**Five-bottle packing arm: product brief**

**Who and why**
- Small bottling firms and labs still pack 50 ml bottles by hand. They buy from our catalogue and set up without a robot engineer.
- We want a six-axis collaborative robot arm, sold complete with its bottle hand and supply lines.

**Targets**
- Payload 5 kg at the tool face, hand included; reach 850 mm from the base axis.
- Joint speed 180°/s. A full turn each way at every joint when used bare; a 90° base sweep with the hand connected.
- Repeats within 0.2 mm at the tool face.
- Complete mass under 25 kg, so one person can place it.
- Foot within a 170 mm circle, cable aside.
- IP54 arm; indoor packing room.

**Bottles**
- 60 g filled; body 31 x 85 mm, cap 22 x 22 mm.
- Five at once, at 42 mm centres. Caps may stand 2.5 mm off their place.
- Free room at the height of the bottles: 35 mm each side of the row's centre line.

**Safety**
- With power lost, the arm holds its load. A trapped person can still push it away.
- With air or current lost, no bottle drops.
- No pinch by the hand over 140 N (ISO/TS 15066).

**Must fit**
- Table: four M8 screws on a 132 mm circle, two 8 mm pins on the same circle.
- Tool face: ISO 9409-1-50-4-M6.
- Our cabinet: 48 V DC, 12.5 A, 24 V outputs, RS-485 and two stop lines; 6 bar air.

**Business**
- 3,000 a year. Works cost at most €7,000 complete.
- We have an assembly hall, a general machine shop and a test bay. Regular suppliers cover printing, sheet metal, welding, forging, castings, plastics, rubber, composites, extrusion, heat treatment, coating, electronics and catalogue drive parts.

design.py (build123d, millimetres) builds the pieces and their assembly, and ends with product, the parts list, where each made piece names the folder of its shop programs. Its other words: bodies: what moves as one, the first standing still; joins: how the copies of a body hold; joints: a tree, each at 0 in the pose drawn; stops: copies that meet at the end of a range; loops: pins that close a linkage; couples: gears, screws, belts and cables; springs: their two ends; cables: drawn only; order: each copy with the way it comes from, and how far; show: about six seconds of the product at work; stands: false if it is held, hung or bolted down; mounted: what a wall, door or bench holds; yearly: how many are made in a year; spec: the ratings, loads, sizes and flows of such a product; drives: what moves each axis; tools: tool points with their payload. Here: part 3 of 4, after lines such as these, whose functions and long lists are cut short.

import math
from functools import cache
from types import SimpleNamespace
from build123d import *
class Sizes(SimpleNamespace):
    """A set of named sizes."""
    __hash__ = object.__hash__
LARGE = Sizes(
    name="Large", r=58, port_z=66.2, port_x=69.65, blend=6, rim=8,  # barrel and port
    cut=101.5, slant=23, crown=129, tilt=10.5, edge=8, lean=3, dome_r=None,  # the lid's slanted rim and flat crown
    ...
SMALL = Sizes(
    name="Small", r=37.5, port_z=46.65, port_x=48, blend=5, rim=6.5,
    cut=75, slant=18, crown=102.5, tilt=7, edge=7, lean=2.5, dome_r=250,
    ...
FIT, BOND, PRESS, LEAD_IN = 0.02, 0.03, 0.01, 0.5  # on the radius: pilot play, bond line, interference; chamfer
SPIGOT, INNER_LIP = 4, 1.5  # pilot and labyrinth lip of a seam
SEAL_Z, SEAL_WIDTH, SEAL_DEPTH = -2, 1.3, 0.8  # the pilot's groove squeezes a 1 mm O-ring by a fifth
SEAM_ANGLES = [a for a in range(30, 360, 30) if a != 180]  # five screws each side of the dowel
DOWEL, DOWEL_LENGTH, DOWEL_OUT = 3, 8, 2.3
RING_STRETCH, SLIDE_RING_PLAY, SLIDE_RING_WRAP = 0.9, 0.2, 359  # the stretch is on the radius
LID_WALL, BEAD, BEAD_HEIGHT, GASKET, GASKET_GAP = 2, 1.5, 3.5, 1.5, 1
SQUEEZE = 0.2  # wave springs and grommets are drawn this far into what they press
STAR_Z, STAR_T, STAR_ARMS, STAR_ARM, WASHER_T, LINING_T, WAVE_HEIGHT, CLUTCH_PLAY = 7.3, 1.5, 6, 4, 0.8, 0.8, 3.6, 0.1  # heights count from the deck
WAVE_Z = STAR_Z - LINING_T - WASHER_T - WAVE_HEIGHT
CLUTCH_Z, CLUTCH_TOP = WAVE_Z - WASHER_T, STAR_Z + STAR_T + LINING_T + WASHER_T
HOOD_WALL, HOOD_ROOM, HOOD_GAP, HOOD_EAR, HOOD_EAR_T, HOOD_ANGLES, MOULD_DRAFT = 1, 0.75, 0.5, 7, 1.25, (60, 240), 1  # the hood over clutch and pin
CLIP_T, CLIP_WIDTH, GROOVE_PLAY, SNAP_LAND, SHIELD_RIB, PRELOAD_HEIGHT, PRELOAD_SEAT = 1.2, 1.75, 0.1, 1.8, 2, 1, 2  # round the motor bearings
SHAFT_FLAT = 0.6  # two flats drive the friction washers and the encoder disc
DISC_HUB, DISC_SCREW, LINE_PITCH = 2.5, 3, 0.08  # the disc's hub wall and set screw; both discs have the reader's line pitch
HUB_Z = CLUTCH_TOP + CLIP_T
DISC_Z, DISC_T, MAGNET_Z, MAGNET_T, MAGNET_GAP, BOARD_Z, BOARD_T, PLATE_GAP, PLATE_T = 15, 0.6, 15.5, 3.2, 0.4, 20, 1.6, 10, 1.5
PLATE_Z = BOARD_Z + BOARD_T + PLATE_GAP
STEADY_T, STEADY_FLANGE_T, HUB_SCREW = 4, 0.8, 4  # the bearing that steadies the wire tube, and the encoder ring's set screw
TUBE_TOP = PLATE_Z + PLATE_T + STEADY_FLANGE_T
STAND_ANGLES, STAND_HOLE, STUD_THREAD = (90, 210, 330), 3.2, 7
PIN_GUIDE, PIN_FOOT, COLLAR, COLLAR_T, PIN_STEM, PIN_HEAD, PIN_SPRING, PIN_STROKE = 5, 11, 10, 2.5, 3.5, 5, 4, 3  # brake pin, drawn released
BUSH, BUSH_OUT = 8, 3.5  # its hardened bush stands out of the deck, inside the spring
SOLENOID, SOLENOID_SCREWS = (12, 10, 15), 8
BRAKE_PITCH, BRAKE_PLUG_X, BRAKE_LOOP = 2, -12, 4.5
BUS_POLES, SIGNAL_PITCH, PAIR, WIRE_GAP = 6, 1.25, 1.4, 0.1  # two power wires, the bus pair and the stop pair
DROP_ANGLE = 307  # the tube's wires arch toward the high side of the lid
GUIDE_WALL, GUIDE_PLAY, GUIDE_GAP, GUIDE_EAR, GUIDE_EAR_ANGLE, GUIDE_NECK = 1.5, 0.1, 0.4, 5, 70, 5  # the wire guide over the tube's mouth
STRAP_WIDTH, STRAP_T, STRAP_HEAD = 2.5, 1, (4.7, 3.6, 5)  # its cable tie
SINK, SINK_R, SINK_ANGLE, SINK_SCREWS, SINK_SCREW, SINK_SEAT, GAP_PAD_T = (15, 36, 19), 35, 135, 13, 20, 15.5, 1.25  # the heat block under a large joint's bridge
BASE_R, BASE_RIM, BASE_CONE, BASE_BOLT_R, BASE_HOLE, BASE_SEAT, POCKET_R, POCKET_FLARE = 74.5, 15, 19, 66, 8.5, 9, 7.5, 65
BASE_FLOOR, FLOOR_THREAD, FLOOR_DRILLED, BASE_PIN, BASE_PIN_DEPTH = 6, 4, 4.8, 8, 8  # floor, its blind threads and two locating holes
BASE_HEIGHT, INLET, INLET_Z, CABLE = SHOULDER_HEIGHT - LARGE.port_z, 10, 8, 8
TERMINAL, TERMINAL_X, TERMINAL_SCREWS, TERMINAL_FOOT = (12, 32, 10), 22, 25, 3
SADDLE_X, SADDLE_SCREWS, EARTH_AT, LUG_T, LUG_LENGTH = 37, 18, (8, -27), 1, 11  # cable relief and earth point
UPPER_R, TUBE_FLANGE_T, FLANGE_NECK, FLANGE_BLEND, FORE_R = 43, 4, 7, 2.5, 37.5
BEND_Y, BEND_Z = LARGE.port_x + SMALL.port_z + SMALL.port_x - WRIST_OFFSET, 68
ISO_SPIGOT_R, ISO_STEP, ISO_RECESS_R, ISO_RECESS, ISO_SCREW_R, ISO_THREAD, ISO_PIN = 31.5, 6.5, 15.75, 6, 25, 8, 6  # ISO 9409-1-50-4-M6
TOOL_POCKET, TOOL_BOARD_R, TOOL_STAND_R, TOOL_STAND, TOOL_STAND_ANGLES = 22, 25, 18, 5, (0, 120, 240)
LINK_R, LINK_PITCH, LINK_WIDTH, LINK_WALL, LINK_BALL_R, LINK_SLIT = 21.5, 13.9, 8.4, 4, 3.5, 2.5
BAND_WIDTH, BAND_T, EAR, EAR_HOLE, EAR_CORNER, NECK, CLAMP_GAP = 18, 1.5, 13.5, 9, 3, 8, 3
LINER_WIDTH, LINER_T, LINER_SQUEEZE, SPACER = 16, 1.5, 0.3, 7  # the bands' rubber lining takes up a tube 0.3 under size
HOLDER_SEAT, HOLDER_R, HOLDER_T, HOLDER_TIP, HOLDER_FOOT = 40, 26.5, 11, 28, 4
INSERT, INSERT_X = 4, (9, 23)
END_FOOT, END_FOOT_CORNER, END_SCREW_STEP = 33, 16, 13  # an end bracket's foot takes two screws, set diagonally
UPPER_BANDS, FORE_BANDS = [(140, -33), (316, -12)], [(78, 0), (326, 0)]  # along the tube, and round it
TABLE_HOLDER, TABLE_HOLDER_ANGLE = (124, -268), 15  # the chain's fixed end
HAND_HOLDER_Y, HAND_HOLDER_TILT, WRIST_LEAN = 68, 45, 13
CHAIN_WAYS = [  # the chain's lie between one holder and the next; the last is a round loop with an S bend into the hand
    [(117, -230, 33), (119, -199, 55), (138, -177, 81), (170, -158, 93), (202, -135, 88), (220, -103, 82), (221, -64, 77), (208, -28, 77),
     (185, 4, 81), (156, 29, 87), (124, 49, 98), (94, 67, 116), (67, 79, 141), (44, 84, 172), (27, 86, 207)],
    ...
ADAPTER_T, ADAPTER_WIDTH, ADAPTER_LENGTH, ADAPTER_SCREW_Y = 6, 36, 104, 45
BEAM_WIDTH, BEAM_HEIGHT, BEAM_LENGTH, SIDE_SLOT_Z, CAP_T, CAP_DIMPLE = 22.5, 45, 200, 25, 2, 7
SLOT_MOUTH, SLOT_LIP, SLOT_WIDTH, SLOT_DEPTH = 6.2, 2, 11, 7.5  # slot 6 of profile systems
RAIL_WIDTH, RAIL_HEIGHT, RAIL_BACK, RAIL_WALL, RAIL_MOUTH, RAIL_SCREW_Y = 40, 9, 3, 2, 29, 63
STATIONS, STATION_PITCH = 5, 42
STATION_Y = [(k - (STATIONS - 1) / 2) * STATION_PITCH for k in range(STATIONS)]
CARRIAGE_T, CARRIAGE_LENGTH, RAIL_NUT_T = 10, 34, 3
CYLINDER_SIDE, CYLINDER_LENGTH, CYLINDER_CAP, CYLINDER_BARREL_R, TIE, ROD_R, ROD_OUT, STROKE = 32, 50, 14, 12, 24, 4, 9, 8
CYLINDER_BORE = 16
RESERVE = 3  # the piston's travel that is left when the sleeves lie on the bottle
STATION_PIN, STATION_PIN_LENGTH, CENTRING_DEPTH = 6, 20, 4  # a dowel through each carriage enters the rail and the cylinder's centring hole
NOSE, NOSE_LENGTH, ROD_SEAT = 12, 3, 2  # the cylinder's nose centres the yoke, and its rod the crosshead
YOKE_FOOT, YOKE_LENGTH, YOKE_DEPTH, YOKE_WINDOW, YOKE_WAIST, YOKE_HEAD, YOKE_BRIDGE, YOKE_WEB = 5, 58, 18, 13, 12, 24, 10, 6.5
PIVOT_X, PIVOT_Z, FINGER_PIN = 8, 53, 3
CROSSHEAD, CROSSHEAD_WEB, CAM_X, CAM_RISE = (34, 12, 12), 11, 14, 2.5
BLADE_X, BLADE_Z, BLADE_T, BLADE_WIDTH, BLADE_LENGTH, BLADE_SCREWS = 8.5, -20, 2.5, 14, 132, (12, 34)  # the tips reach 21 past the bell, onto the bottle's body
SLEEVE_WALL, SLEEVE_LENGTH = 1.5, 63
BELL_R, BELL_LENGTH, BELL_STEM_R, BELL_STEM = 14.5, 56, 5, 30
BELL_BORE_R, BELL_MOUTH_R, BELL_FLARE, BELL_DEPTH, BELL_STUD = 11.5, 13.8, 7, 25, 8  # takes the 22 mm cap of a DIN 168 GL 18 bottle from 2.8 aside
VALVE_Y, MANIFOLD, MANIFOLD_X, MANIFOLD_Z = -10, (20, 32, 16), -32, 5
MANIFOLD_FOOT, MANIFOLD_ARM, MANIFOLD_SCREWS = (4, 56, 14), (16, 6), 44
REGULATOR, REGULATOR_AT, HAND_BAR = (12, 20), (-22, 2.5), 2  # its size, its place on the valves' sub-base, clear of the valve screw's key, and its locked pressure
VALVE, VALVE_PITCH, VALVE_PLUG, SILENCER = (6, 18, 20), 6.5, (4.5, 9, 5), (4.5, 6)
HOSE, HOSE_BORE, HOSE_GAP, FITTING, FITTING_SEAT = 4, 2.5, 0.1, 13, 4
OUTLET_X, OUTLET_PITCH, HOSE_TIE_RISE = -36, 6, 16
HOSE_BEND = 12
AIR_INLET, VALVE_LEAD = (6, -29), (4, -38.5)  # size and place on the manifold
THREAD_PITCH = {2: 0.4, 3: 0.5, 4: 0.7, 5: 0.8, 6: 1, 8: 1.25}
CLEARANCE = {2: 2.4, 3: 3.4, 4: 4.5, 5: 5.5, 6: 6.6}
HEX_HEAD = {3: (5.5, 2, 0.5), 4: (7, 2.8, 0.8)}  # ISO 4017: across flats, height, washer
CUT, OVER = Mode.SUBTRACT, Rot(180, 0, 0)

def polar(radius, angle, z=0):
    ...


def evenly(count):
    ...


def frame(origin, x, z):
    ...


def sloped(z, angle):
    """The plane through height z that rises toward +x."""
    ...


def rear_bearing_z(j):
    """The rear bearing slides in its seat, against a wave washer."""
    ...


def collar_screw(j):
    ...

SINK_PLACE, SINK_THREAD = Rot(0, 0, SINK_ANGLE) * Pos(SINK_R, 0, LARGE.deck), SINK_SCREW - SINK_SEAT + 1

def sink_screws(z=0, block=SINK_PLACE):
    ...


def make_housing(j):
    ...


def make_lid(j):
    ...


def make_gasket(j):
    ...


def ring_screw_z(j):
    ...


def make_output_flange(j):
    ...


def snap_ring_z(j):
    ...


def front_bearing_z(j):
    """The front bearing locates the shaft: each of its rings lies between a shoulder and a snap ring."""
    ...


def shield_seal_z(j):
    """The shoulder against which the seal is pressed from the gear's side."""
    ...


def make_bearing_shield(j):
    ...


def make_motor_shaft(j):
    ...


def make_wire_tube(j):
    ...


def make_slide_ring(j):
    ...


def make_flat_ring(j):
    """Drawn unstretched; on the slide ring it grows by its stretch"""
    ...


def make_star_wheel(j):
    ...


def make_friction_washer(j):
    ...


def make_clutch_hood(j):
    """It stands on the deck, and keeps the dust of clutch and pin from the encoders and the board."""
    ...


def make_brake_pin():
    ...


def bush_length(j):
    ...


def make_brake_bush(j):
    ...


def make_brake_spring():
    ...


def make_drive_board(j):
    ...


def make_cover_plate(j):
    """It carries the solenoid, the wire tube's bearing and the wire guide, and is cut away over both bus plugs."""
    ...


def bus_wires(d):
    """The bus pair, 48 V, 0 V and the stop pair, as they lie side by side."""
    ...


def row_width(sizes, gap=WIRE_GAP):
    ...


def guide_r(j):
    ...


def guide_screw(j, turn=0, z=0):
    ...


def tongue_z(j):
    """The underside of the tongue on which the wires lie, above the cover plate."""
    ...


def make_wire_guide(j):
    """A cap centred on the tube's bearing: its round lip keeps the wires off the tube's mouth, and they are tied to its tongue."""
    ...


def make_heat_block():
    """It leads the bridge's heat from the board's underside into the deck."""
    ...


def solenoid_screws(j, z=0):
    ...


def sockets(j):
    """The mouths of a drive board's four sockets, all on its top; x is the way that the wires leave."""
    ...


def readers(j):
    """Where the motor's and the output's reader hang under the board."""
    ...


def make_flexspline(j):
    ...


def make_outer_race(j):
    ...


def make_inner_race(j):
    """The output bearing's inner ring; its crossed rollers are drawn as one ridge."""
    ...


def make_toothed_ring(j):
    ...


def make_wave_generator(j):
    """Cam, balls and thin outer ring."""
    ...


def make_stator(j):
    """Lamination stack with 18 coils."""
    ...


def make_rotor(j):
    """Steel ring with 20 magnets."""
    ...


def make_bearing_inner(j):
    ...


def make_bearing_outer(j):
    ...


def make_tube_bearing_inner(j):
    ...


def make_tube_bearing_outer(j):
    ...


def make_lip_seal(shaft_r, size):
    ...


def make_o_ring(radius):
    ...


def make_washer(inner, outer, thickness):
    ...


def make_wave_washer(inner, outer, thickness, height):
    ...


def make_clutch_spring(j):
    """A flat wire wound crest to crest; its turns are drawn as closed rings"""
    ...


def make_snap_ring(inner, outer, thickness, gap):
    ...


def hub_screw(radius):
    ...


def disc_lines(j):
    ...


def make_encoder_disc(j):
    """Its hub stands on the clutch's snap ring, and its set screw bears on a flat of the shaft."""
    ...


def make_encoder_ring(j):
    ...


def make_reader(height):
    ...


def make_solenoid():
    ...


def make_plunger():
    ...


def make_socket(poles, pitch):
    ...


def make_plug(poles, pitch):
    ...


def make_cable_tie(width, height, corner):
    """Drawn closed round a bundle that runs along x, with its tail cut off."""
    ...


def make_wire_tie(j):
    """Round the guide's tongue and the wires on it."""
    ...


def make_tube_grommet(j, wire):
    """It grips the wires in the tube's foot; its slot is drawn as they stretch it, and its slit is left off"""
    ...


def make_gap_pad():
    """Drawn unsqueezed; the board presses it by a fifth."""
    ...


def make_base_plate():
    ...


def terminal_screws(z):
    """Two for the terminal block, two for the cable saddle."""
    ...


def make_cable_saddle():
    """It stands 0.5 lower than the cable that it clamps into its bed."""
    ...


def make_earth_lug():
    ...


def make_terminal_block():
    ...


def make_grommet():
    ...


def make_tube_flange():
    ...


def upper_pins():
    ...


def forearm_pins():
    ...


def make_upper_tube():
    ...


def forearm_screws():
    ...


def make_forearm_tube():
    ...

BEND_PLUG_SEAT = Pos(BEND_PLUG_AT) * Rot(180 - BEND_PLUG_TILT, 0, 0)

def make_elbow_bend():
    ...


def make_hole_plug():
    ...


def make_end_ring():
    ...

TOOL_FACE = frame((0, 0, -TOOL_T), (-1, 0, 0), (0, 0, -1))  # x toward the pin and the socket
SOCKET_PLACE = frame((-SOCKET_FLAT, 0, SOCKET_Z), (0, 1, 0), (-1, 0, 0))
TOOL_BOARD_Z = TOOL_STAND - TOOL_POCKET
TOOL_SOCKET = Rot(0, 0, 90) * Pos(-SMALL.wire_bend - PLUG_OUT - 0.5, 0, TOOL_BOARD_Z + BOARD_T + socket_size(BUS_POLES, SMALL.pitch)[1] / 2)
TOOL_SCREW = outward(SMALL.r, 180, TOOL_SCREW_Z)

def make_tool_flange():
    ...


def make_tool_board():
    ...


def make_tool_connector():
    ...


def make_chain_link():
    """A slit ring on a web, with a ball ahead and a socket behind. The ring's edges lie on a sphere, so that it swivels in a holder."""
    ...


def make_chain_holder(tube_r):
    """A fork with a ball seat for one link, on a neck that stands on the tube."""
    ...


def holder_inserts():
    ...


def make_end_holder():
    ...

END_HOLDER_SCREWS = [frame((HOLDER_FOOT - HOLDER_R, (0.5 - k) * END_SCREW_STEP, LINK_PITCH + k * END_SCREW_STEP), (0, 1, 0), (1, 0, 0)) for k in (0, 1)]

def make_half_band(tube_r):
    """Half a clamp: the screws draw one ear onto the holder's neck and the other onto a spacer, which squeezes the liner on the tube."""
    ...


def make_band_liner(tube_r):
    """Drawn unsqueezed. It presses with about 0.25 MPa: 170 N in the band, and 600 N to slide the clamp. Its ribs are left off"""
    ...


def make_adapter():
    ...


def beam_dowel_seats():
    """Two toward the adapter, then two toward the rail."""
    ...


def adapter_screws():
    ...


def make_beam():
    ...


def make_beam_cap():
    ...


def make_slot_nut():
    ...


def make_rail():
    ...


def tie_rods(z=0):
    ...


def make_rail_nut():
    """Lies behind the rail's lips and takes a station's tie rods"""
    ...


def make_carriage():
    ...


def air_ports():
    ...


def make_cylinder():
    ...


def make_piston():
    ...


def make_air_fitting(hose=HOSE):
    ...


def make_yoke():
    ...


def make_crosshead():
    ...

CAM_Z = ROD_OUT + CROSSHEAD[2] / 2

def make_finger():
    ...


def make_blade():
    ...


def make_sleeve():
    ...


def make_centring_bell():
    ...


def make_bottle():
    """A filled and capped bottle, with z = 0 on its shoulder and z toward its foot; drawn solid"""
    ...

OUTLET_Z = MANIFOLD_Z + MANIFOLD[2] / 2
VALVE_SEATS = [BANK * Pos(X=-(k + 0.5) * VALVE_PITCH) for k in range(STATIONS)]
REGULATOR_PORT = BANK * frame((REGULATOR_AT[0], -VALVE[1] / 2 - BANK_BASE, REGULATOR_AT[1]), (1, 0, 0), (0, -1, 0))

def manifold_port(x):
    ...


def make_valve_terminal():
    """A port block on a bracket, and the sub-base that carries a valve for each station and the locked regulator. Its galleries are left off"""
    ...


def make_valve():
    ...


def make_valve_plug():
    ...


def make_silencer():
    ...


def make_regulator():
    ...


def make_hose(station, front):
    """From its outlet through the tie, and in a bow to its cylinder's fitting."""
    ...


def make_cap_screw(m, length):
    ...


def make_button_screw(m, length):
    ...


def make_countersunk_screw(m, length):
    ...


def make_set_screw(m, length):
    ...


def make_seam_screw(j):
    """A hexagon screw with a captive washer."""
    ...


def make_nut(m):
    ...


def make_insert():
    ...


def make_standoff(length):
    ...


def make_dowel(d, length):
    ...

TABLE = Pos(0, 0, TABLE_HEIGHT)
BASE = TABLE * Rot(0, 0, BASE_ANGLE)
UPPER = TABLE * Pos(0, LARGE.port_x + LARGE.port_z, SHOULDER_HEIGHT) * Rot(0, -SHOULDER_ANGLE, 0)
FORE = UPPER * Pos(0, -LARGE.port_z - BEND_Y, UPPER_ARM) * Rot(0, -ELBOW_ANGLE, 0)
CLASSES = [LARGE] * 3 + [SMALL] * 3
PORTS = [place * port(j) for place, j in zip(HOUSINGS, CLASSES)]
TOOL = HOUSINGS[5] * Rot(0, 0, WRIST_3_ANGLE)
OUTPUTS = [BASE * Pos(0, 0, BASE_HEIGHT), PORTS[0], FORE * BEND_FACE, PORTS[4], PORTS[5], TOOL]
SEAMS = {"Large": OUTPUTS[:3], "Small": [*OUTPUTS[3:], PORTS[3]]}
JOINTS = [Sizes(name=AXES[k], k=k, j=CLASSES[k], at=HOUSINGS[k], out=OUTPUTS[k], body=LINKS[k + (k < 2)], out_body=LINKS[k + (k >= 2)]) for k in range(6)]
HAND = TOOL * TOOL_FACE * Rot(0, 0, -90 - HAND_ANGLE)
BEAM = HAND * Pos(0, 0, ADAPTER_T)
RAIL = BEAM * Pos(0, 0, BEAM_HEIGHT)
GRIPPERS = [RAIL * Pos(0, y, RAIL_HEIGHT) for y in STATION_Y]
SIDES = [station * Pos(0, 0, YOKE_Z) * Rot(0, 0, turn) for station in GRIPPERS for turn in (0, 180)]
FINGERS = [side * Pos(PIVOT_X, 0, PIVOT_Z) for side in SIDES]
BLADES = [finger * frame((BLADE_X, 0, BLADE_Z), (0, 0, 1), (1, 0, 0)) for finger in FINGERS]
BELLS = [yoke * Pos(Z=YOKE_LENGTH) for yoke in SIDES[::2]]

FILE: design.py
VALVES = BEAM * Pos(-BEAM_WIDTH / 2, VALVE_Y, SIDE_SLOT_Z)
HOSE_TIE = VALVES * frame((OUTLET_X, 0, OUTLET_Z + HOSE_TIE_RISE), (0, 0, 1), (1, 0, 0))

BANDS = [(link * Pos(0, 0, z) * Rot(0, 0, turn), r) for link, r, places in ((UPPER, UPPER_R, UPPER_BANDS), (FORE, FORE_R, FORE_BANDS)) for z, turn in places]
HALF_BANDS = [band * Rot(turn, 0, 0) for band, _ in BANDS for turn in (0, 180)]
HOLDERS = [TABLE * Pos(*TABLE_HOLDER, HOLDER_R) * Rot(0, 0, TABLE_HOLDER_ANGLE) * frame((0, 0, 0), (0, 0, 1), (0, 1, 0)),
           *[band * Pos(r + HOLDER_SEAT, 0, 0) for band, r in BANDS],
           BEAM * Pos(-BEAM_WIDTH / 2 - HOLDER_R, HAND_HOLDER_Y, SIDE_SLOT_Z) * Rot(HAND_HOLDER_TILT, 0, 0) * frame((0, -LINK_PITCH, -END_SCREW_STEP / 2), (-1, 0, 0), (0, 1, 0))]
END_HOLDERS = [HOLDERS[0] * OVER, HOLDERS[-1]]
HOLDER_BODIES = ["foot", "upper arm", "upper arm", "forearm", "forearm", "hand"]
SLOT_NUTS = [*[BEAM * Pos(0, y, SLOT_LIP) * Rot(0, 180, 0) for y in (-ADAPTER_SCREW_Y, ADAPTER_SCREW_Y)],
             *[RAIL * Pos(0, y, -SLOT_LIP) for y in (-RAIL_SCREW_Y, RAIL_SCREW_Y)],
             *[BEAM * Pos(SLOT_LIP - BEAM_WIDTH / 2, y, SIDE_SLOT_Z) * Rot(0, -90, 0)
               for y in (VALVE_Y - MANIFOLD_SCREWS / 2, VALVE_Y + MANIFOLD_SCREWS / 2, HAND_HOLDER_Y, HAND_HOLDER_Y + math.sqrt(2) * END_SCREW_STEP)]]


def point(place, x=0, y=0, z=0):
    return (place * Pos(x, y, z)).position


def way(place, x=0, y=0, z=0):
    return point(place, x, y, z) - place.position


def lay_chain():
    """Each link's place, and the numbers of the links that sit in the holders."""
    headings = [way(holder * Rot(0, WRIST_LEAN * (k == 4), 0), z=1) for k, holder in enumerate(HOLDERS)]
    balls, held = [], [0]
    for k, between in enumerate(CHAIN_WAYS):
        curve = Edge.make_spline([HOLDERS[k].position, *[point(TABLE, *p) for p in between], HOLDERS[k + 1].position], headings[k:k + 2], scale=False)
        count = round(curve.length / LINK_PITCH)
        balls += [curve @ (n / count) for n in range(count)]
        held.append(len(balls))
    balls += [HOLDERS[-1].position, point(HOLDERS[-1], z=LINK_PITCH)]
    ahead = [(b - a).normalized() for a, b in zip(balls, balls[1:])]
    webs = {held[2]: way(HOLDERS[2], x=1)}
    for n in [*range(held[2], len(ahead)), *range(held[2] - 1, -1, -1)]:  # untwisted, both ways from the upper arm
        web = webs.get(n) or webs.get(n - 1) or webs[n + 1]
        webs[n] = (web - ahead[n] * web.dot(ahead[n])).normalized()
    return [frame(balls[n], webs[n], ahead[n]) for n in range(len(ahead))], held


CHAIN, HELD = lay_chain()


def at(piece, places):
    return [place * piece for place in places]


def band_bolts(side, y, along=0):
    return [band * Pos(side * (r + EAR_HOLE), y, 0) * Rot(90 if y < 0 else -90, 0, 0) * Pos(Z=along) for band, r in BANDS]


def seam_screws(j, seams, z):
    return [seam * Pos(polar(j.seam_r, a, z)) * Rot(0, 0, a + 30) for seam in seams for a in SEAM_ANGLES]


def joint_pieces(j):
    """The pieces that come in two sizes: the copies of each in the three joints of size j."""
    housings, outputs = ([getattr(joint, side) for joint in JOINTS if joint.j is j] for side in ("at", "out"))

    def fixed(piece, *places):
        return at(piece, [housing * place for housing in housings for place in places or [Pos()]])

    def driven(piece, *places):
        return at(piece, [output * place for output in outputs for place in places or [Pos()]])

    star, bearings, plugs = j.deck + STAR_Z, (Pos(Z=front_bearing_z(j)), Pos(Z=rear_bearing_z(j))), sockets(j)
    guide = Pos(Z=j.deck + PLATE_Z + PLATE_T) * Rot(0, 0, DROP_ANGLE)
    return Sizes(
        housing=fixed(make_housing(j)),
        lid=fixed(make_lid(j)),
        gasket=fixed(make_gasket(j), sloped(j.cut - (GASKET - GASKET_GAP) / 2, j.slant).location),
        output_flange=driven(make_output_flange(j)),
        wire_tube=driven(make_wire_tube(j)),
        bearing_shield=fixed(make_bearing_shield(j)),
        motor_shaft=fixed(make_motor_shaft(j)),
        star_wheel=fixed(make_star_wheel(j), Pos(Z=star)),
        drive_board=fixed(make_drive_board(j), Pos(Z=j.deck + BOARD_Z)),
        cover_plate=fixed(make_cover_plate(j), Pos(Z=j.deck + PLATE_Z)),
        slide_ring=at(make_slide_ring(j), [seam * Pos(Z=j.lip + SLIDE_RING_PLAY) for seam in SEAMS[j.name]]),
        flat_ring=at(make_flat_ring(j), [seam * Pos(Z=j.lip) for seam in SEAMS[j.name]]),
        flexspline=fixed(make_flexspline(j)),
        outer_race=fixed(make_outer_race(j)),
        inner_race=driven(make_inner_race(j)),
        toothed_ring=driven(make_toothed_ring(j)),
        wave_generator=fixed(make_wave_generator(j)),
        stator=fixed(make_stator(j), Pos(Z=j.stack_z)),
        rotor=fixed(make_rotor(j), Pos(Z=j.stack_z)),
        bearing_inner=fixed(make_bearing_inner(j), *bearings),
        bearing_outer=fixed(make_bearing_outer(j), *bearings),
        preload_washer=fixed(make_wave_washer(j.bearing_r - PRELOAD_SEAT - 0.3, j.bearing_r - 0.3, j.preload_t, PRELOAD_HEIGHT + SQUEEZE), Pos(Z=rear_bearing_z(j) + j.bearing_t - SQUEEZE)),
        motor_seal=fixed(make_lip_seal(j.shaft_r, j.seal), Pos(Z=shield_seal_z(j)) * OVER),
        output_seal=driven(make_lip_seal(j.end_r, j.seal), Pos(Z=j.ring_z - j.seal)),
        brim_o_ring=fixed(make_o_ring(j.brim_seal_r), Pos(Z=j.seat - 0.4)),
        flange_o_ring=driven(make_o_ring(j.ring_seal_r), Pos(Z=j.ring_z + 0.4)),
        seam_o_ring=at(make_o_ring(j.hub_r - SEAL_DEPTH / 2), [seam * Pos(Z=SEAL_Z) for seam in SEAMS[j.name] + PORTS[1:3] * (j is LARGE)]),
        friction_washer=fixed(make_friction_washer(j), *[Pos(Z=j.deck + z) for z in (CLUTCH_Z, WAVE_Z + WAVE_HEIGHT, CLUTCH_TOP - WASHER_T)]),
        clutch_lining=fixed(make_washer(j.end_r + CLUTCH_PLAY, j.clutch_r, LINING_T), Pos(Z=star - LINING_T), Pos(Z=star + STAR_T)),
        clutch_spring=fixed(make_clutch_spring(j), Pos(Z=j.deck + WAVE_Z + j.shim - SQUEEZE / 2)),
        clutch_circlip=fixed(make_snap_ring(j.end_clip_r, j.end_clip_r + CLIP_WIDTH, CLIP_T, 12), Pos(Z=j.deck + CLUTCH_TOP)),
        clutch_hood=fixed(make_clutch_hood(j), Pos(Z=j.deck)),
        wire_guide=fixed(make_wire_guide(j), guide),
        wire_tie=fixed(make_wire_tie(j), guide * Pos(guide_r(j) + GUIDE_NECK / 2, 0, tongue_z(j) + (GUIDE_WALL + j.wire) / 2)),
        tube_grommet=driven(make_tube_grommet(j, j.wire), Pos(Z=-SPIGOT)),
        brake_bush=fixed(make_brake_bush(j), Pos(0, -j.pin_r, j.bulkhead)),
        circlip=fixed(make_snap_ring(j.clip_r, j.clip_r + CLIP_WIDTH, CLIP_T, 12), Pos(Z=front_bearing_z(j) - CLIP_T)),
        snap_ring=fixed(make_snap_ring(j.snap_r - j.snap_width, j.snap_r, j.snap_t, 30), Pos(Z=snap_ring_z(j))),
        encoder_disc=fixed(make_encoder_disc(j), Pos(Z=j.deck + HUB_Z)),
        encoder_ring=fixed(make_encoder_ring(j), Pos(Z=j.deck + MAGNET_Z)),
        tube_bearing_inner=driven(make_tube_bearing_inner(j), Pos(Z=j.deck + TUBE_TOP)),
        tube_bearing_outer=fixed(make_tube_bearing_outer(j), Pos(Z=j.deck + TUBE_TOP)),
        bus_socket=fixed(make_socket(BUS_POLES, j.pitch), plugs["port"], plugs["tube"]),
        bus_plug=fixed(make_plug(BUS_POLES, j.pitch), plugs["port"], plugs["tube"]),
        motor_socket=fixed(make_socket(3, j.pitch), plugs["motor"]),
        motor_plug=fixed(make_plug(3, j.pitch), plugs["motor"]),
        brim_screw=fixed(make_cap_screw(j.m, j.brim_screw), *[Pos(polar(j.brim_screw_r, a, j.race_z)) * OVER for a in evenly(j.brim_screws)]),
        ring_screw=driven(make_cap_screw(j.m, j.ring_screw), *[Pos(polar(j.ring_screw_r, a, ring_screw_z(j))) * OVER for a in evenly(j.ring_screws)]),
        seam_screw=at(make_seam_screw(j), seam_screws(j, SEAMS[j.name], j.lip)),
    )


def over_pin(z):
    return [joint.at * Pos(0, -joint.j.pin_r, joint.j.deck + z) for joint in JOINTS]


def on_stands(z):
    return [joint.at * Pos(polar(joint.j.stand_r, a, joint.j.deck + z)) * Rot(0, 0, a + 30) for joint in JOINTS for a in STAND_ANGLES]


POSTS = [(joint.k, length, joint.at * Pos(polar(joint.j.post_r, a, joint.j.deck)) * Rot(0, 0, a + 30)) for joint in JOINTS for a, length in joint.j.posts.items()]
SHORT_POST, MIDDLE_POST, LONG_POST = sorted({length for _, length, _ in POSTS})
SINKS = [joint.at * SINK_PLACE for joint in JOINTS if joint.j is LARGE]
TOOL_STANDS = [TOOL * Pos(polar(TOOL_STAND_R, a, -TOOL_POCKET)) for a in TOOL_STAND_ANGLES]
PINNED = [*[PORTS[1] * Pos(Z=FLANGE_NECK) * place for place in upper_pins()], *[FORE * Pos(Z=BEND_Z) * place for place in forearm_pins()]]
ACROSS = Rot(-90, 0, 0)

if __name__ == "__main__":
    large, small = joint_pieces(LARGE), joint_pieces(SMALL)
    assembly = Compound(children=[
        BASE * make_base_plate(),  # Base plate-1
        *large.housing,  # Large housing
        *small.housing,  # Small housing
        *large.lid,  # Large lid
        *small.lid,  # Small lid
        *large.gasket,  # Large gasket
        *small.gasket,  # Small gasket
        *large.output_flange,  # Large output flange
        *small.output_flange,  # Small output flange
        *large.wire_tube,  # Large wire tube
        *small.wire_tube,  # Small wire tube
        *large.bearing_shield,  # Large bearing shield
        *small.bearing_shield,  # Small bearing shield
        *large.motor_shaft,  # Large motor shaft
        *small.motor_shaft,  # Small motor shaft
        *large.star_wheel,  # Large star wheel
        *small.star_wheel,  # Small star wheel
        *large.drive_board[:2],  # Large drive board
        large.drive_board[2],  # Elbow drive board-1
        *small.drive_board,  # Small drive board
        *large.cover_plate,  # Large cover plate
        *small.cover_plate,  # Small cover plate
        *large.slide_ring,  # Large slide ring
        *small.slide_ring,  # Small slide ring
        *large.flat_ring,  # Large flat ring
        *small.flat_ring,  # Small flat ring
        *large.flexspline,  # Large flexspline
        *small.flexspline,  # Small flexspline
        *large.outer_race,  # Large outer race
        *small.outer_race,  # Small outer race
        *large.inner_race,  # Large inner race
        *small.inner_race,  # Small inner race
        *large.toothed_ring,  # Large toothed ring
        *small.toothed_ring,  # Small toothed ring
        *large.wave_generator,  # Large wave generator
        *small.wave_generator,  # Small wave generator
        *large.stator,  # Large stator
        *small.stator,  # Small stator
        *large.rotor,  # Large rotor
        *small.rotor,  # Small rotor
        *large.bearing_inner,  # Large bearing inner
        *small.bearing_inner,  # Small bearing inner
        *large.bearing_outer,  # Large bearing outer
        *small.bearing_outer,  # Small bearing outer
        *large.preload_washer,  # Large preload washer
        *small.preload_washer,  # Small preload washer
        *large.motor_seal,  # Large motor seal
        *small.motor_seal,  # Small motor seal
        *large.output_seal,  # Large output seal
        *small.output_seal,  # Small output seal
        *large.brim_o_ring,  # Large brim O ring
        *small.brim_o_ring,  # Small brim O ring
        *large.flange_o_ring,  # Large flange O ring
        *small.flange_o_ring,  # Small flange O ring
        *large.seam_o_ring,  # Large seam O ring
        *small.seam_o_ring,  # Small seam O ring
        *large.friction_washer,  # Large friction washer
        *small.friction_washer,  # Small friction washer
        *large.clutch_spring,  # Large clutch spring
        *small.clutch_spring,  # Small clutch spring
        *large.circlip,  # Large circlip
        *small.circlip,  # Small circlip
        *large.snap_ring,  # Large snap ring
        *small.snap_ring,  # Small snap ring
        *large.clutch_lining,  # Large clutch lining
        *small.clutch_lining,  # Small clutch lining
        *large.clutch_circlip,  # Large clutch circlip
        *small.clutch_circlip,  # Small clutch circlip
        *large.clutch_hood,  # Large clutch hood
        *small.clutch_hood,  # Small clutch hood
        *large.wire_guide,  # Large wire guide
        *small.wire_guide,  # Small wire guide
        *large.wire_tie,  # Large wire tie
        *small.wire_tie,  # Small wire tie
        *large.tube_grommet[:2],  # Large tube grommet
        OUTPUTS[2] * Pos(Z=-SPIGOT) * make_tube_grommet(LARGE, SMALL.wire),  # Elbow tube grommet-1
        *small.tube_grommet,  # Small tube grommet
        *large.brake_bush,  # Large brake bush
        *small.brake_bush,  # Small brake bush
        *large.tube_bearing_inner,  # Large tube bearing inner
        *small.tube_bearing_inner,  # Small tube bearing inner

        *large.tube_bearing_outer,  # Large tube bearing outer
        *small.tube_bearing_outer,  # Small tube bearing outer
        *large.encoder_disc,  # Large encoder disc
        *small.encoder_disc,  # Small encoder disc
        *large.encoder_ring,  # Large encoder ring
        *small.encoder_ring,  # Small encoder ring
        *large.bus_socket,  # Large bus socket
        *small.bus_socket,  # Small bus socket
        *large.bus_plug,  # Large bus plug
        *small.bus_plug,  # Small bus plug
        *large.motor_socket,  # Large motor socket
        *small.motor_socket,  # Small motor socket
        *large.motor_plug,  # Large motor plug
        *small.motor_plug,  # Small motor plug
        *large.brim_screw,  # Large brim screw
        *small.brim_screw,  # Small brim screw
        *large.ring_screw,  # Large ring screw
        *small.ring_screw,  # Small ring screw
        *large.seam_screw,  # Large seam screw
        *small.seam_screw,  # Small seam screw
        *at(make_brake_pin(), over_pin(PIN_SPRING)),  # Brake pin
        *at(make_brake_spring(), over_pin(0)),  # Brake spring
        *at(make_solenoid(), over_pin(PLATE_Z)),  # Solenoid
        *at(make_plunger(), over_pin(PLATE_Z)),  # Plunger
        *at(make_cap_screw(2, 5), [joint.at * Pos(p) for joint in JOINTS for p in solenoid_screws(joint.j, joint.j.deck + PLATE_Z + PLATE_T)]),  # Solenoid screw
        *at(make_socket(2, BRAKE_PITCH), [joint.at * sockets(joint.j)["brake"] for joint in JOINTS]),  # Brake socket
        *at(make_plug(2, BRAKE_PITCH), [joint.at * sockets(joint.j)["brake"] for joint in JOINTS]),  # Brake plug
        *at(make_reader(BOARD_Z - DISC_Z - 1), [joint.at * readers(joint.j)[0] for joint in JOINTS]),  # Motor encoder reader
        *at(make_reader(BOARD_Z - MAGNET_Z - MAGNET_T - MAGNET_GAP), [joint.at * readers(joint.j)[1] for joint in JOINTS]),  # Output encoder reader
        *at(make_set_screw(2, HUB_SCREW), [joint.at * Pos(Z=joint.j.deck + MAGNET_Z) * hub_screw(joint.j.tube_seat_r - PRESS + HUB_SCREW) for joint in JOINTS]),  # Hub screw
        *at(make_set_screw(2, DISC_SCREW), [joint.at * Pos(Z=joint.j.deck + HUB_Z) * hub_screw(joint.j.end_r - SHAFT_FLAT - PRESS + DISC_SCREW) for joint in JOINTS]),  # Disc screw
        *at(make_button_screw(3, 6), [joint.at * Pos(polar(joint.j.stand_r, a, joint.j.deck + HOOD_EAR_T)) for joint in JOINTS for a in HOOD_ANGLES]),  # Hood screw
        *at(make_cap_screw(2, 4), [joint.at * Pos(guide_screw(joint.j, DROP_ANGLE, joint.j.deck + PLATE_Z + PLATE_T + GUIDE_WALL)) for joint in JOINTS]),  # Guide screw
        *at(make_heat_block(), SINKS),  # Heat block
        *at(make_gap_pad(), [block * Pos(Z=SINK[2]) for block in SINKS]),  # Gap pad
        *at(make_washer(LARGE.end_r + CLUTCH_PLAY, LARGE.clutch_r - 1, LARGE.shim), [joint.at * Pos(Z=LARGE.deck + WAVE_Z) for joint in JOINTS if joint.j is LARGE]),  # Clutch shim
        *at(make_cap_screw(3, SINK_SCREW), [place for block in SINKS for place in sink_screws(SINK_SEAT, block)]),  # Block screw
        *at(make_button_screw(3, 5), [joint.at * collar_screw(joint.j) for joint in JOINTS]),  # Collar screw
        *at(make_standoff(BOARD_Z), on_stands(0)),  # Board standoff
        *at(make_standoff(PLATE_GAP), on_stands(BOARD_Z + BOARD_T)),  # Plate standoff
        *at(make_button_screw(3, 6), on_stands(PLATE_Z + PLATE_T)),  # Plate screw
        *at(make_standoff(SHORT_POST), [place for _, length, place in POSTS if length == SHORT_POST]),  # Short lid post
        *at(make_standoff(MIDDLE_POST), [place for _, length, place in POSTS if length == MIDDLE_POST]),  # Middle lid post
        *at(make_standoff(LONG_POST), [place for _, length, place in POSTS if length == LONG_POST]),  # Long lid post
        *at(make_button_screw(3, 6), [place * Pos(Z=length + LID_WALL) for _, length, place in POSTS]),  # Lid screw
        *at(make_dowel(DOWEL, DOWEL_LENGTH), [face * Pos(j.seam_r, 0, DOWEL_OUT - DOWEL_LENGTH) for face, j in zip([*PORTS, OUTPUTS[0], OUTPUTS[2], TOOL], [*CLASSES, LARGE, LARGE, SMALL])]),  # Seam dowel
        *at(make_cap_screw(8, 20), [BASE * Pos(polar(BASE_BOLT_R, a, BASE_SEAT)) for a in evenly(4)]),  # Foot bolt
        BASE * Pos(BASE_R, 0, INLET_Z) * Rot(0, 90, 0) * make_grommet(),  # Grommet-1
        BASE * Pos(TERMINAL_X, 0, BASE_FLOOR) * make_terminal_block(),  # Terminal block-1
        *at(make_button_screw(3, 6), [BASE * Pos(p) for p in terminal_screws(BASE_FLOOR + TERMINAL_FOOT)]),  # Terminal screw
        BASE * Pos(SADDLE_X, 0, BASE_FLOOR) * make_cable_saddle(),  # Cable saddle-1
        BASE * Pos(*EARTH_AT, BASE_FLOOR) * make_earth_lug(),  # Earth lug-1
        BASE * Pos(*EARTH_AT, BASE_FLOOR + LUG_T) * make_button_screw(3, 4),  # Earth screw-1
        *at(make_tube_flange(), PORTS[1:3]),  # Tube flange
        PORTS[1] * Pos(Z=FLANGE_NECK) * make_upper_tube(),  # Upper tube-1
        *at(make_dowel(DOWEL, DOWEL_LENGTH), [place * Pos(Z=-DOWEL_LENGTH - 0.1) for place in PINNED]),  # Tube pin
        *at(make_cap_screw(4, 12), seam_screws(LARGE, PORTS[1:3], TUBE_FLANGE_T)),  # Tube screw
        FORE * make_elbow_bend(),  # Elbow bend-1
        FORE * BEND_PLUG_SEAT * make_hole_plug(),  # Hole plug-1
        FORE * Pos(Z=BEND_Z) * make_forearm_tube(),  # Forearm tube-1
        PORTS[3] * make_end_ring(),  # End ring-1
        *at(make_countersunk_screw(3, 8), [FORE * Pos(Z=BEND_Z) * place for place in forearm_screws()]),  # Forearm screw
        TOOL * make_tool_flange(),  # Tool flange-1
        TOOL * Pos(Z=TOOL_BOARD_Z) * make_tool_board(),  # Tool board-1
        *at(make_standoff(TOOL_STAND), TOOL_STANDS),  # Tool standoff
        *at(make_button_screw(3, 5), [place * Pos(Z=TOOL_STAND + BOARD_T) for place in TOOL_STANDS]),  # Tool board screw
        TOOL * TOOL_SOCKET * make_socket(BUS_POLES, SMALL.pitch),  # Small bus socket-7
        TOOL * TOOL_SOCKET * make_plug(BUS_POLES, SMALL.pitch),  # Small bus plug-7
        TOOL * SOCKET_PLACE * make_tool_connector(),  # Tool connector-1
        TOOL * TOOL_SCREW * make_set_screw(3, 4),  # Tool flange screw-1
        HAND * make_adapter(),  # Adapter-1
        TOOL * TOOL_FACE * Pos(ISO_SCREW_R, 0, -ISO_RECESS) * make_dowel(ISO_PIN, 10),  # Tool dowel-1
        *at(make_countersunk_screw(6, 12), [HAND * Pos(p) for p in adapter_screws()]),  # Adapter screw
        BEAM * make_beam(),  # Beam-1
        *at(make_dowel(DOWEL, DOWEL_LENGTH), [BEAM * seat * Pos(Z=DOWEL_OUT - DOWEL_LENGTH) for seat in beam_dowel_seats()]),  # Beam dowel
        *at(make_beam_cap(), [BEAM * Rot(0, 0, turn) * Pos(Y=BEAM_LENGTH / 2) for turn in (0, 180)]),  # Beam cap
        *at(make_slot_nut(), SLOT_NUTS),  # Slot nut
        *at(make_button_screw(5, 12), [nut * Pos(Z=SLOT_LIP + ADAPTER_T) for nut in SLOT_NUTS[:2]]),  # Beam screw
        *at(make_button_screw(5, 10), [nut * Pos(Z=SLOT_LIP + RAIL_BACK) for nut in SLOT_NUTS[2:4]]),  # Rail screw
        *at(make_cap_screw(5, 10), [nut * Pos(Z=SLOT_LIP + MANIFOLD_FOOT[0]) for nut in SLOT_NUTS[4:6]]),  # Valve screw
        VALVES * make_valve_terminal(),  # Valve terminal-1
        *at(make_valve(), [VALVES * seat for seat in VALVE_SEATS]),  # Valve
        *at(make_valve_plug(), [VALVES * seat * OVER * Pos(Z=VALVE[2] / 2) for seat in VALVE_SEATS]),  # Valve plug
        *at(make_silencer(), [VALVES * seat * Pos(0, side * VALVE[1] / 5, VALVE[2] / 2) for seat in VALVE_SEATS for side in (-1, 1)]),  # Silencer
        VALVES * manifold_port(AIR_INLET[1]) * make_air_fitting(AIR_INLET[0]),  # Check valve-1
        VALVES * REGULATOR_PORT * make_regulator(),  # Regulator-1
        VALVES * make_hose(0, 0),  # Rear hose A-1
        VALVES * make_hose(0, 1),  # Front hose A-1
        VALVES * make_hose(1, 0),  # Rear hose B-1
        VALVES * make_hose(1, 1),  # Front hose B-1
        VALVES * make_hose(2, 0),  # Rear hose C-1
        VALVES * make_hose(2, 1),  # Front hose C-1
        VALVES * make_hose(3, 0),  # Rear hose D-1
        VALVES * make_hose(3, 1),  # Front hose D-1
        VALVES * make_hose(4, 0),  # Rear hose E-1
        VALVES * make_hose(4, 1),  # Front hose E-1
        HOSE_TIE * make_cable_tie(row_width([HOSE] * STATIONS, HOSE_GAP), row_width([HOSE] * 2, HOSE_GAP), HOSE / 2),  # Hose tie-1
        RAIL * make_rail(),  # Rail-1
        *at(make_rail_nut(), [station * Pos(Z=-RAIL_WALL - RAIL_NUT_T) for station in GRIPPERS]),  # Rail nut
        *at(make_carriage(), GRIPPERS),  # Carriage
        *at(make_dowel(STATION_PIN, STATION_PIN_LENGTH), [RAIL * Pos(Y=y) for y in STATION_Y]),  # Station dowel
        *at(make_cylinder(), [station * Pos(Z=CARRIAGE_T) for station in GRIPPERS]),  # Cylinder
        *at(make_piston(), [station * Pos(Z=CARRIAGE_T) for station in GRIPPERS]),  # Piston
        *at(make_air_fitting(), [station * Pos(Z=CARRIAGE_T) * place for station in GRIPPERS for place in air_ports()]),  # Air fitting
        *at(make_yoke(), SIDES[::2]),  # Yoke
        *at(make_cap_screw(3, 70), [yoke * Pos(p) for yoke in SIDES[::2] for p in tie_rods(YOKE_FOOT)]),  # Tie rod
        *at(make_crosshead(), [yoke * Pos(Z=CAM_Z) for yoke in SIDES[::2]]),  # Crosshead
        *at(make_button_screw(4, 16), [yoke * Pos(Z=ROD_OUT + CROSSHEAD[2]) for yoke in SIDES[::2]]),  # Crosshead screw
        *at(make_centring_bell(), BELLS),  # Centring bell
        *at(make_set_screw(4, 2 * BELL_STUD), [bell * Pos(Z=BELL_STUD) for bell in BELLS]),  # Bell stud
        *at(make_finger(), FINGERS),  # Finger
        *at(make_dowel(FINGER_PIN, YOKE_DEPTH), [finger * Pos(Y=-YOKE_DEPTH / 2) * ACROSS for finger in FINGERS]),  # Pivot pin
        *at(make_dowel(FINGER_PIN, CROSSHEAD[1]), [side * Pos(CAM_X, -CROSSHEAD[1] / 2, CAM_Z) * ACROSS for side in SIDES]),  # Cam pin
        *at(make_blade(), BLADES),  # Finger strip
        *at(make_button_screw(3, 8), [blade * Pos(x, 0, BLADE_T) for blade in BLADES for x in BLADE_SCREWS]),  # Strip screw
        *at(make_sleeve(), [blade * Pos(BLADE_LENGTH - SLEEVE_LENGTH, 0, BLADE_T / 2) for blade in BLADES]),  # Finger sleeve
        *at(make_bottle(), [bell * Pos(Z=BELL_STEM + BELL_LENGTH) for bell in BELLS]),  # Bottle
        *at(make_half_band(UPPER_R), HALF_BANDS[:4]),  # Upper band
        *at(make_half_band(FORE_R), HALF_BANDS[4:]),  # Forearm band
        *at(make_band_liner(UPPER_R), HALF_BANDS[:4]),  # Upper liner
        *at(make_band_liner(FORE_R), HALF_BANDS[4:]),  # Forearm liner
        *at(make_washer(CLEARANCE[4] / 2, SPACER / 2, 2 * CLAMP_GAP), band_bolts(-1, CLAMP_GAP, -2 * CLAMP_GAP)),  # Clamp spacer
        *at(make_chain_holder(UPPER_R), HOLDERS[1:3]),  # Upper holder
        *at(make_chain_holder(FORE_R), HOLDERS[3:5]),  # Forearm holder
        *at(make_cap_screw(4, 25), band_bolts(1, -NECK - BAND_T)),  # Holder screw
        *at(make_cap_screw(4, 14), band_bolts(-1, -CLAMP_GAP - BAND_T)),  # Clamp screw
        *at(make_insert(), [holder * place for holder in HOLDERS[1:5] for place in holder_inserts()]),  # Holder insert
        *at(make_nut(4), band_bolts(1, NECK + BAND_T) + band_bolts(-1, CLAMP_GAP + BAND_T)),  # Band nut
        *at(make_end_holder(), END_HOLDERS),  # End holder
        *at(make_cap_screw(5, 12), [END_HOLDERS[0] * place for place in END_HOLDER_SCREWS]),  # Table screw
        *at(make_button_screw(5, 10), [END_HOLDERS[1] * place for place in END_HOLDER_SCREWS]),  # End holder screw
        *at(make_chain_link(), CHAIN),  # Chain link
    ])


# ================================================================ the product: pieces
BRIGHT, GREY, BLUE, BLACK, HOSE_BLUE = "aluminium", "#77787a paint", "#98c6de plastic", "black plastic", "#2a7fc4 plastic"
ALUMINIUM, EXTRUDED, CAST = "aluminium 6061-T6", "aluminium 6063-T6", "aluminium A356"  # the castings are brought to T6 before machining
CABLE_TIE = f"cable tie {STRAP_WIDTH} x 100, nylon, 80 N", "pa66", "white plastic", 0.3
RATIO = 101  # a 100 to 1 gear whose flexspline stands still and whose ring is the output
RATINGS = {
    "Large": Sizes(size=25, rated=67, peak=150, motor="70 x 18, bore 40, wound for 1.25 N m at 11 A and 3200 rpm", bearing=6805, steady="F6702", amps=15, onward_amps=10, phase_amps=20, preload="1.8 free, 60 N",
                   clutch="7.2 free, 130 N", gear=(120, 440, 450, 165, 135), stator=273, rotor=112),
    "Small": Sizes(size=14, rated=7.8, peak=28, motor="50 x 8, bore 26, wound for 0.25 N m at 3.4 A and 5000 rpm", bearing=6803, steady="F6700", amps=8, onward_amps=5, phase_amps=6, preload="1.6 free, 40 N",
                   clutch="8.4 free, 35 N", gear=(44, 172, 124, 40, 23), stator=84, rotor=32),
}


def made(name, material, finish, **more):
    return {name: {"folder": name.lower().replace(" ", "_"), "material": material, "finish": finish, **more}}


def bought(name, text, material=None, finish=None, grams=None, **more):
    return {name: {"bought": text, **{key: value for key, value in (("material", material), ("finish", finish), ("grams", grams)) if value}, **more}}


def threads(m, depth, places, male=False, pitch=None):
    """Threads that run from each place down its -z."""
    return [{"male": male, "d": m, "pitch": pitch or THREAD_PITCH[m], "from": place.position, "to": point(place, z=-depth)} for place in places]


def standoff(name, length):
    return bought(name, f"hexagon spacer M3 x {length}, stud and thread, brass", "brass", "brass",
                  threads=threads(3, 6, [Pos()], male=True) + threads(3, min(6, length - 1), [Pos(Z=length)]))


def tube_grommet(word, j, wire):
    return bought(f"{word} tube grommet", f"slit flat cable grommet for a {2 * j.tube_bore_r} mm hole and {row_width(bus_wires(wire)):.0f} x {wire} mm cable", "rubber NBR", "black rubber")


def sized_pieces(j):
    n, data = j.name, RATINGS[j.name]
    gear = f"strain wave reducer, hat type with crossed roller bearing, size {data.size}, {RATIO - 1} to 1, {data.rated} N m"  # its cam is bored to order
    motor = f"frameless torque motor {data.motor}, 48 V"
    plug, phases = (f"{j.pitch} mm pitch, {amps} A" for amps in (data.amps, max(data.amps, data.phase_amps)))
    steel, poles = ("alloy steel", "bright steel"), "2 power and 4 signal poles"
    steady = (f"flanged ball bearing {data.steady}, {2 * j.tube_seat_r:g} x {2 * j.steady_r:g} x {STEADY_T}", "bearing steel", "bright steel")
    return (made(f"{n} housing", CAST, GREY) | made(f"{n} lid", "ABS", BLUE) | made(f"{n} gasket", "foam", "black rubber")  # closed-cell EPDM
            | made(f"{n} output flange", ALUMINIUM, BRIGHT) | made(f"{n} wire tube", ALUMINIUM, BRIGHT) | made(f"{n} bearing shield", ALUMINIUM, BRIGHT)
            | made(f"{n} motor shaft", "alloy steel 42CrMo4", "steel") | made(f"{n} star wheel", "spring steel", "steel")
            | made(f"{n} clutch hood", "PA6-GF30", BLACK) | made(f"{n} wire guide", "PA6", "white plastic")
            | made(f"{n} drive board", "FR4", "green") | made(f"{n} cover plate", "aluminium 5052-H32", BRIGHT)
            | made(f"{n} slide ring", "PTFE", "grey plastic", flexible=True) | made(f"{n} flat ring", "rubber NBR", "black rubber")
            | bought(f"{n} flexspline", gear, *steel, data.gear[0]) | bought(f"{n} outer race", gear, "bearing steel", "grey steel", data.gear[1])
            | bought(f"{n} inner race", gear, "bearing steel", "bright steel", data.gear[2],
                     threads=threads(j.m, 8, [Pos(polar(j.ring_screw_r, a, j.ring_z + j.ring_t)) * Rot(180, 0, 0) for a in evenly(j.ring_screws)]))
            | bought(f"{n} toothed ring", gear, "ductile iron", "grey steel", data.gear[3]) | bought(f"{n} wave generator", gear, *steel, data.gear[4])
            | bought(f"{n} stator", motor, "laminated silicon steel", "copper", data.stator)
            | bought(f"{n} rotor", motor, "steel ring with neodymium magnets", "nickel", data.rotor)
            | bought(f"{n} bearing inner", f"BEARING {data.bearing}") | bought(f"{n} bearing outer", f"BEARING {data.bearing}")
            | bought(f"{n} preload washer", f"wave spring washer for a {2 * j.bearing_r:g} mm bearing bore, {data.preload} at {PRELOAD_HEIGHT}", "spring steel", "bright steel", flexible=True)
            | bought(f"{n} motor seal", f"rotary shaft seal {2 * j.shaft_r:g} x {2 * (j.shaft_r + j.seal):g} x {j.seal}, nbr", "rubber NBR", "black rubber")
            | bought(f"{n} output seal", f"rotary shaft seal {2 * j.end_r:g} x {2 * (j.end_r + j.seal):g} x {j.seal}, nbr", "rubber NBR", "black rubber")
            | bought(f"{n} brim O ring", f"ORING {2 * j.brim_seal_r - 1:g}x1") | bought(f"{n} flange O ring", f"ORING {2 * j.ring_seal_r - 1:g}x1")
            | bought(f"{n} seam O ring", f"ORING {2 * j.hub_r - 2}x1") | made(f"{n} friction washer", "spring steel", "steel")
            | bought(f"{n} clutch lining", f"dry friction lining ring {2 * j.end_r:g} x {2 * j.clutch_r} x {LINING_T}, resin-bonded, friction 0.3 to 0.5 on steel", "bakelite", "#4a3b30 plastic")
            | bought(f"{n} clutch spring", f"crest-to-crest wave spring for a {2 * j.end_r:g} mm shaft, {j.wave_turns} turns, {data.clutch} at {WAVE_HEIGHT}", "spring steel", "bright steel", flexible=True)
            | bought(f"{n} clutch circlip", f"shaft circlip without lugs, snap ring SW {2 * j.end_r:g} x {CLIP_T}", "spring steel", "blackened spring steel", flexible=True)
            | bought(f"{n} wire tie", *CABLE_TIE, flexible=True) | tube_grommet(n, j, j.wire)
            | bought(f"{n} circlip", f"shaft circlip without lugs, snap ring SW {2 * j.shaft_r:g} x {CLIP_T}", "spring steel", "blackened spring steel", flexible=True)
            | bought(f"{n} snap ring", f"bore circlip without lugs, snap ring SB {2 * j.bearing_r:g} x {j.snap_t}", "spring steel", "blackened spring steel", flexible=True)
            | bought(f"{n} brake bush", f"hardened guide bush {PIN_GUIDE} x {BUSH} x {bush_length(j):g}, 60 HRC, ground", "tool steel", "bright steel")
            | bought(f"{n} tube bearing inner", *steady) | bought(f"{n} tube bearing outer", *steady)
            | bought(f"{n} encoder disc", f"optical encoder disc {2 * j.disc_r:g} mm, {disc_lines(j)} lines of {LINE_PITCH} mm pitch, on a hub tapped M2", "aluminium", "chrome",
                     threads=threads(2, DISC_HUB, [hub_screw(j.end_r + DISC_HUB)]))
            | bought(f"{n} encoder ring", f"absolute encoder magnet ring {2 * j.magnet_r} mm, two tracks, on a hub tapped M2", "steel", "blackened steel",
                     threads=threads(2, j.magnet_r - j.tube_seat_r, [hub_screw(j.magnet_r)]))
            | bought(f"{n} bus socket", f"board socket, {poles}, {plug}", "PA6", "#3f8f55 plastic") | bought(f"{n} bus plug", f"keyed crimp plug, {poles}, {plug}", "PA6", "#3f8f55 plastic")
            | bought(f"{n} motor socket", f"board socket, 3 poles, {phases}", "PA6", "white plastic") | bought(f"{n} motor plug", f"keyed plug, 3 poles, {phases}", "PA6", "white plastic")
            | bought(f"{n} brim screw", f"ISO4762 M{j.m}x{j.brim_screw}") | bought(f"{n} ring screw", f"ISO4762 M{j.m}x{j.ring_screw}")
            | bought(f"{n} seam screw", f"hexagon screw M{j.m} x {j.seam_screw} with captive washer and locking patch, ISO 10644, 10.9", "steel", "zinc steel",
                     threads=threads(j.m, j.seam_screw - HEX_HEAD[j.m][2], [Pos()], male=True)))


# Screws in metal go in with medium thread locker, which also seals the threads that open into a housing.
STANDARD = {"Solenoid screw": "ISO4762 M2x5", "Plate screw": "ISO7380 M3x6", "Earth screw": "ISO7380 M3x4", "Seam dowel": "ISO2338 3x8", "Terminal screw": "ISO7380 M3x6",
            "Tube screw": "ISO4762 M4x12", "Forearm screw": "ISO10642 M3x8", "Tool board screw": "ISO7380 M3x5", "Tool dowel": "ISO2338 6x10",
            "Adapter screw": "ISO10642 M6x12", "Beam screw": "ISO7380 M5x12", "Rail screw": "ISO7380 M5x10", "Valve screw": "ISO4762 M5x10", "Tie rod": "ISO4762 M3x70",
            "Crosshead screw": "ISO7380 M4x16", "Bell stud": "ISO4026 M4x16", "Pivot pin": "ISO2338 3x18", "Cam pin": "ISO2338 3x12", "Strip screw": "ISO7380 M3x8",
            "Holder screw": "ISO4762 M4x25", "Clamp screw": "ISO4762 M4x14", "Band nut": "ISO4032 M4", "End holder screw": "ISO7380 M5x10",
            "Hub screw": f"ISO4026 M2x{HUB_SCREW}", "Collar screw": "ISO7380 M3x5", "Tube pin": "ISO2338 3x8", "Tool flange screw": "ISO4026 M3x4",
            "Disc screw": f"ISO4026 M2x{DISC_SCREW}", "Hood screw": "ISO7380 M3x6", "Guide screw": "ISO4762 M2x4", "Block screw": f"ISO4762 M3x{SINK_SCREW}",
            "Beam dowel": "ISO2338 3x8", "Station dowel": f"ISO2338 {STATION_PIN}x{STATION_PIN_LENGTH}"}
SOLENOID_UNIT = "push solenoid 24 V, 2 W, stroke 3, 0.8 N open, 3 N closed; takes 48 V for a quarter of the time"
CYLINDER_UNIT = f"tie-rod compact air cylinder {CYLINDER_BORE} x {STROKE + RESERVE} with centring nose, 6 bar"
VALVE_UNIT = "valve terminal, five bistable 5/2 solenoid valves 24 V 1 W with manual overrides, push-in 4 mm"
HOSES = [(f"Rear hose {letter}", f"Front hose {letter}") for letter in "ABCDE"]
LINING = f"ribbed self-adhesive clamp lining {LINER_WIDTH} x {LINER_T}, epdm, 45 Shore A, cut to length"
PIECES = (sized_pieces(LARGE) | sized_pieces(SMALL) | {name: {"bought": text} for name, text in STANDARD.items()}
          | {name: {"bought": STANDARD[name], "finish": "stainless steel"} for name in ("Tube screw", "Clamp screw", "Holder screw", "Tie rod", "Strip screw", "Beam screw", "Collar screw", "Tool flange screw")}
          | bought("Lid screw", "button head sealing screw M3 x 6 with O-ring, A2", "stainless steel", "stainless steel", threads=threads(3, 6, [Pos()], male=True))
          | made("Base plate", ALUMINIUM, BRIGHT) | made("Tube flange", ALUMINIUM, BRIGHT) | made("Upper tube", ALUMINIUM, BRIGHT) | made("Elbow bend", CAST, GREY)
          | made("Forearm tube", ALUMINIUM, BRIGHT) | made("End ring", ALUMINIUM, BRIGHT) | made("Tool flange", ALUMINIUM, BRIGHT) | made("Tool board", "FR4", "green")
          | made("Brake pin", "alloy steel 42CrMo4", "steel") | made("Brake spring", "spring steel", "steel")
          | made("Elbow drive board", "FR4", "green") | tube_grommet("Elbow", LARGE, SMALL.wire) | made("Heat block", ALUMINIUM, BRIGHT)
          | bought("Gap pad", f"thermal pad {SINK[0]} x {SINK[1]} x {GAP_PAD_T}, 5 W/mK, soft, insulating, self-adhesive", "silicone", "#8f9bb0 rubber")
          | bought("Clutch shim", f"shim ring {2 * LARGE.end_r} x {2 * LARGE.clutch_r - 2} x {LARGE.shim}, steel, thickness chosen on test", "spring steel", "bright steel")
          | made("Upper band", "steel DC01", "black paint") | made("Forearm band", "steel DC01", "black paint")
          | made("Adapter", ALUMINIUM, BRIGHT) | made("Beam", EXTRUDED, BRIGHT) | made("Rail", EXTRUDED, BRIGHT) | made("Rail nut", "mild steel S235", "zinc steel")
          | made("Carriage", ALUMINIUM, BRIGHT) | made("Yoke", ALUMINIUM, BRIGHT)
          | made("Crosshead", ALUMINIUM, "black anodised aluminium") | made("Finger", "aluminium 7075-T6", BRIGHT) | made("Finger strip", "stainless steel 420", "stainless steel")
          | made("Finger sleeve", "silicone", "#9a9a98 rubber") | made("Centring bell", ALUMINIUM, BRIGHT)
          | bought("Foot bolt", "ISO4762 M8x20", finish="blackened steel", hosted=True) | bought("Table screw", "ISO4762 M5x12", hosted=True)
          | bought("Solenoid", SOLENOID_UNIT, "zinc steel", "zinc steel", 10, threads=threads(2, 4.5, [Pos(side * SOLENOID_SCREWS / 2, 0) for side in (-1, 1)]))
          | bought("Plunger", SOLENOID_UNIT, "steel", "steel")
          | bought("Brake socket", "board socket, 2 poles, 2 mm pitch, 2 A", "PA6", "white plastic") | bought("Brake plug", "keyed plug, 2 poles, 2 mm pitch, 2 A", "PA6", "white plastic")
          | bought("Motor encoder reader", f"reflective optical encoder reader for lines of {LINE_PITCH} mm pitch, 120 kHz, 3.3 V", "PBT-GF30", BLACK)
          | bought("Output encoder reader", "absolute magnetic encoder reader, 18 bit, 3.3 V", "PBT-GF30", BLACK)
          | standoff("Board standoff", BOARD_Z) | standoff("Plate standoff", PLATE_GAP) | standoff("Tool standoff", TOOL_STAND)
          | standoff("Short lid post", SHORT_POST) | standoff("Middle lid post", MIDDLE_POST) | standoff("Long lid post", LONG_POST)
          | bought("Grommet", "cable grommet for a 10 mm hole and 8 mm cable", "rubber", "black rubber") | bought("Terminal block", "terminal block, 2 power and 4 signal poles, 20 A", "PA6", "grey plastic")
          | bought("Cable saddle", "strain relief saddle clamp for 8 mm cable", "PA6", "white plastic") | bought("Earth lug", "toothed ring terminal M3, 1.5 mm2", "brass", "nickel")
          | bought("Hole plug", "sealing plug for a 12 mm hole, domed head 15.5, nbr", "rubber NBR", "#6a6b6d rubber")
          | bought("Tool connector", "M8 panel connector, 8 pins, with cap", "brass", "nickel", 7, threads=threads(8, 8, [Pos()], male=True, pitch=1))
          | bought("Upper liner", LINING, "rubber EPDM", "black rubber") | bought("Forearm liner", LINING, "rubber EPDM", "black rubber")
          | bought("Clamp spacer", f"spacer sleeve {CLEARANCE[4]} x {SPACER} x {2 * CLAMP_GAP}, steel", "mild steel", "zinc steel")
          | bought("Holder insert", f"INSERT M3x{INSERT}", finish="nickel")
          | bought("Beam cap", "end cap for a 22.5 x 45 profile", "PA6", "#2b2c30 plastic")
          | bought("Slot nut", "T-slot nut for profile, slot 6, M5, steel", "mild steel", "zinc steel", threads=threads(5, 5.4, [Pos(Z=0.9)]))
          | bought("Valve terminal", VALVE_UNIT, "aluminium", "grey steel", 50, threads=threads(5, 5, [manifold_port(AIR_INLET[1]), REGULATOR_PORT]))
          | bought("Valve", VALVE_UNIT, "aluminium", "#9b9a96 paint", 8) | bought("Valve plug", VALVE_UNIT, "PA6", "#d9704a plastic") | bought("Silencer", VALVE_UNIT, "brass", "nickel")
          | {name: {"bought": f"polyurethane air hose {HOSE} x {HOSE_BORE}, 10 bar, bend radius {HOSE_BEND}, cut to length", "material": "TPU", "finish": finish, "tube": HOSE}
             for pair in HOSES for name, finish in zip(pair, (BLACK, HOSE_BLUE))}
          | bought("Bottle", "50 ml bottle with a GL 18 cap, filled", "HDPE", "#d9bf98 plastic", 60, prop=True)
          | bought("Check valve", "push-in non-return valve M5, 6 mm tube, 10 bar", "brass", "nickel", 7, threads=threads(5, 4, [Pos()], male=True))
          | bought("Regulator", f"cartridge pressure regulator M5, set and locked at {HAND_BAR} bar", "brass", "nickel", 10, threads=threads(5, 4, [Pos()], male=True))
          | bought("Hose tie", *CABLE_TIE, flexible=True) | bought("Cylinder", CYLINDER_UNIT, "aluminium", BRIGHT, 95, threads=threads(5, 5, air_ports()))
          | bought("Piston", CYLINDER_UNIT, "stainless steel", "stainless steel", 20, threads=threads(4, 10, [Pos(Z=CYLINDER_LENGTH + ROD_OUT + ROD_SEAT)]))
          | bought("Air fitting", "push-in fitting M5, 4 mm tube, 10 bar", "brass", BLACK, 3, threads=threads(5, 4, [Pos()], male=True))
          | bought("Upper holder", "energy chain bracket, size 40, for an 86 mm tube", "PA6", BLACK) | bought("Forearm holder", "energy chain bracket, size 40, for a 75 mm tube", "PA6", BLACK)
          | bought("End holder", "energy chain end bracket, size 40", "PA6", BLACK) | bought("Chain link", "ball-jointed energy chain link, size 40", "PA6", BLACK))


# ================================================================ the product: bodies, joints and order
def copies(name, count, k=0):
    """The names of the k-th set of so many copies."""
    return [f"{name}-{k * count + n + 1}" for n in range(count)]
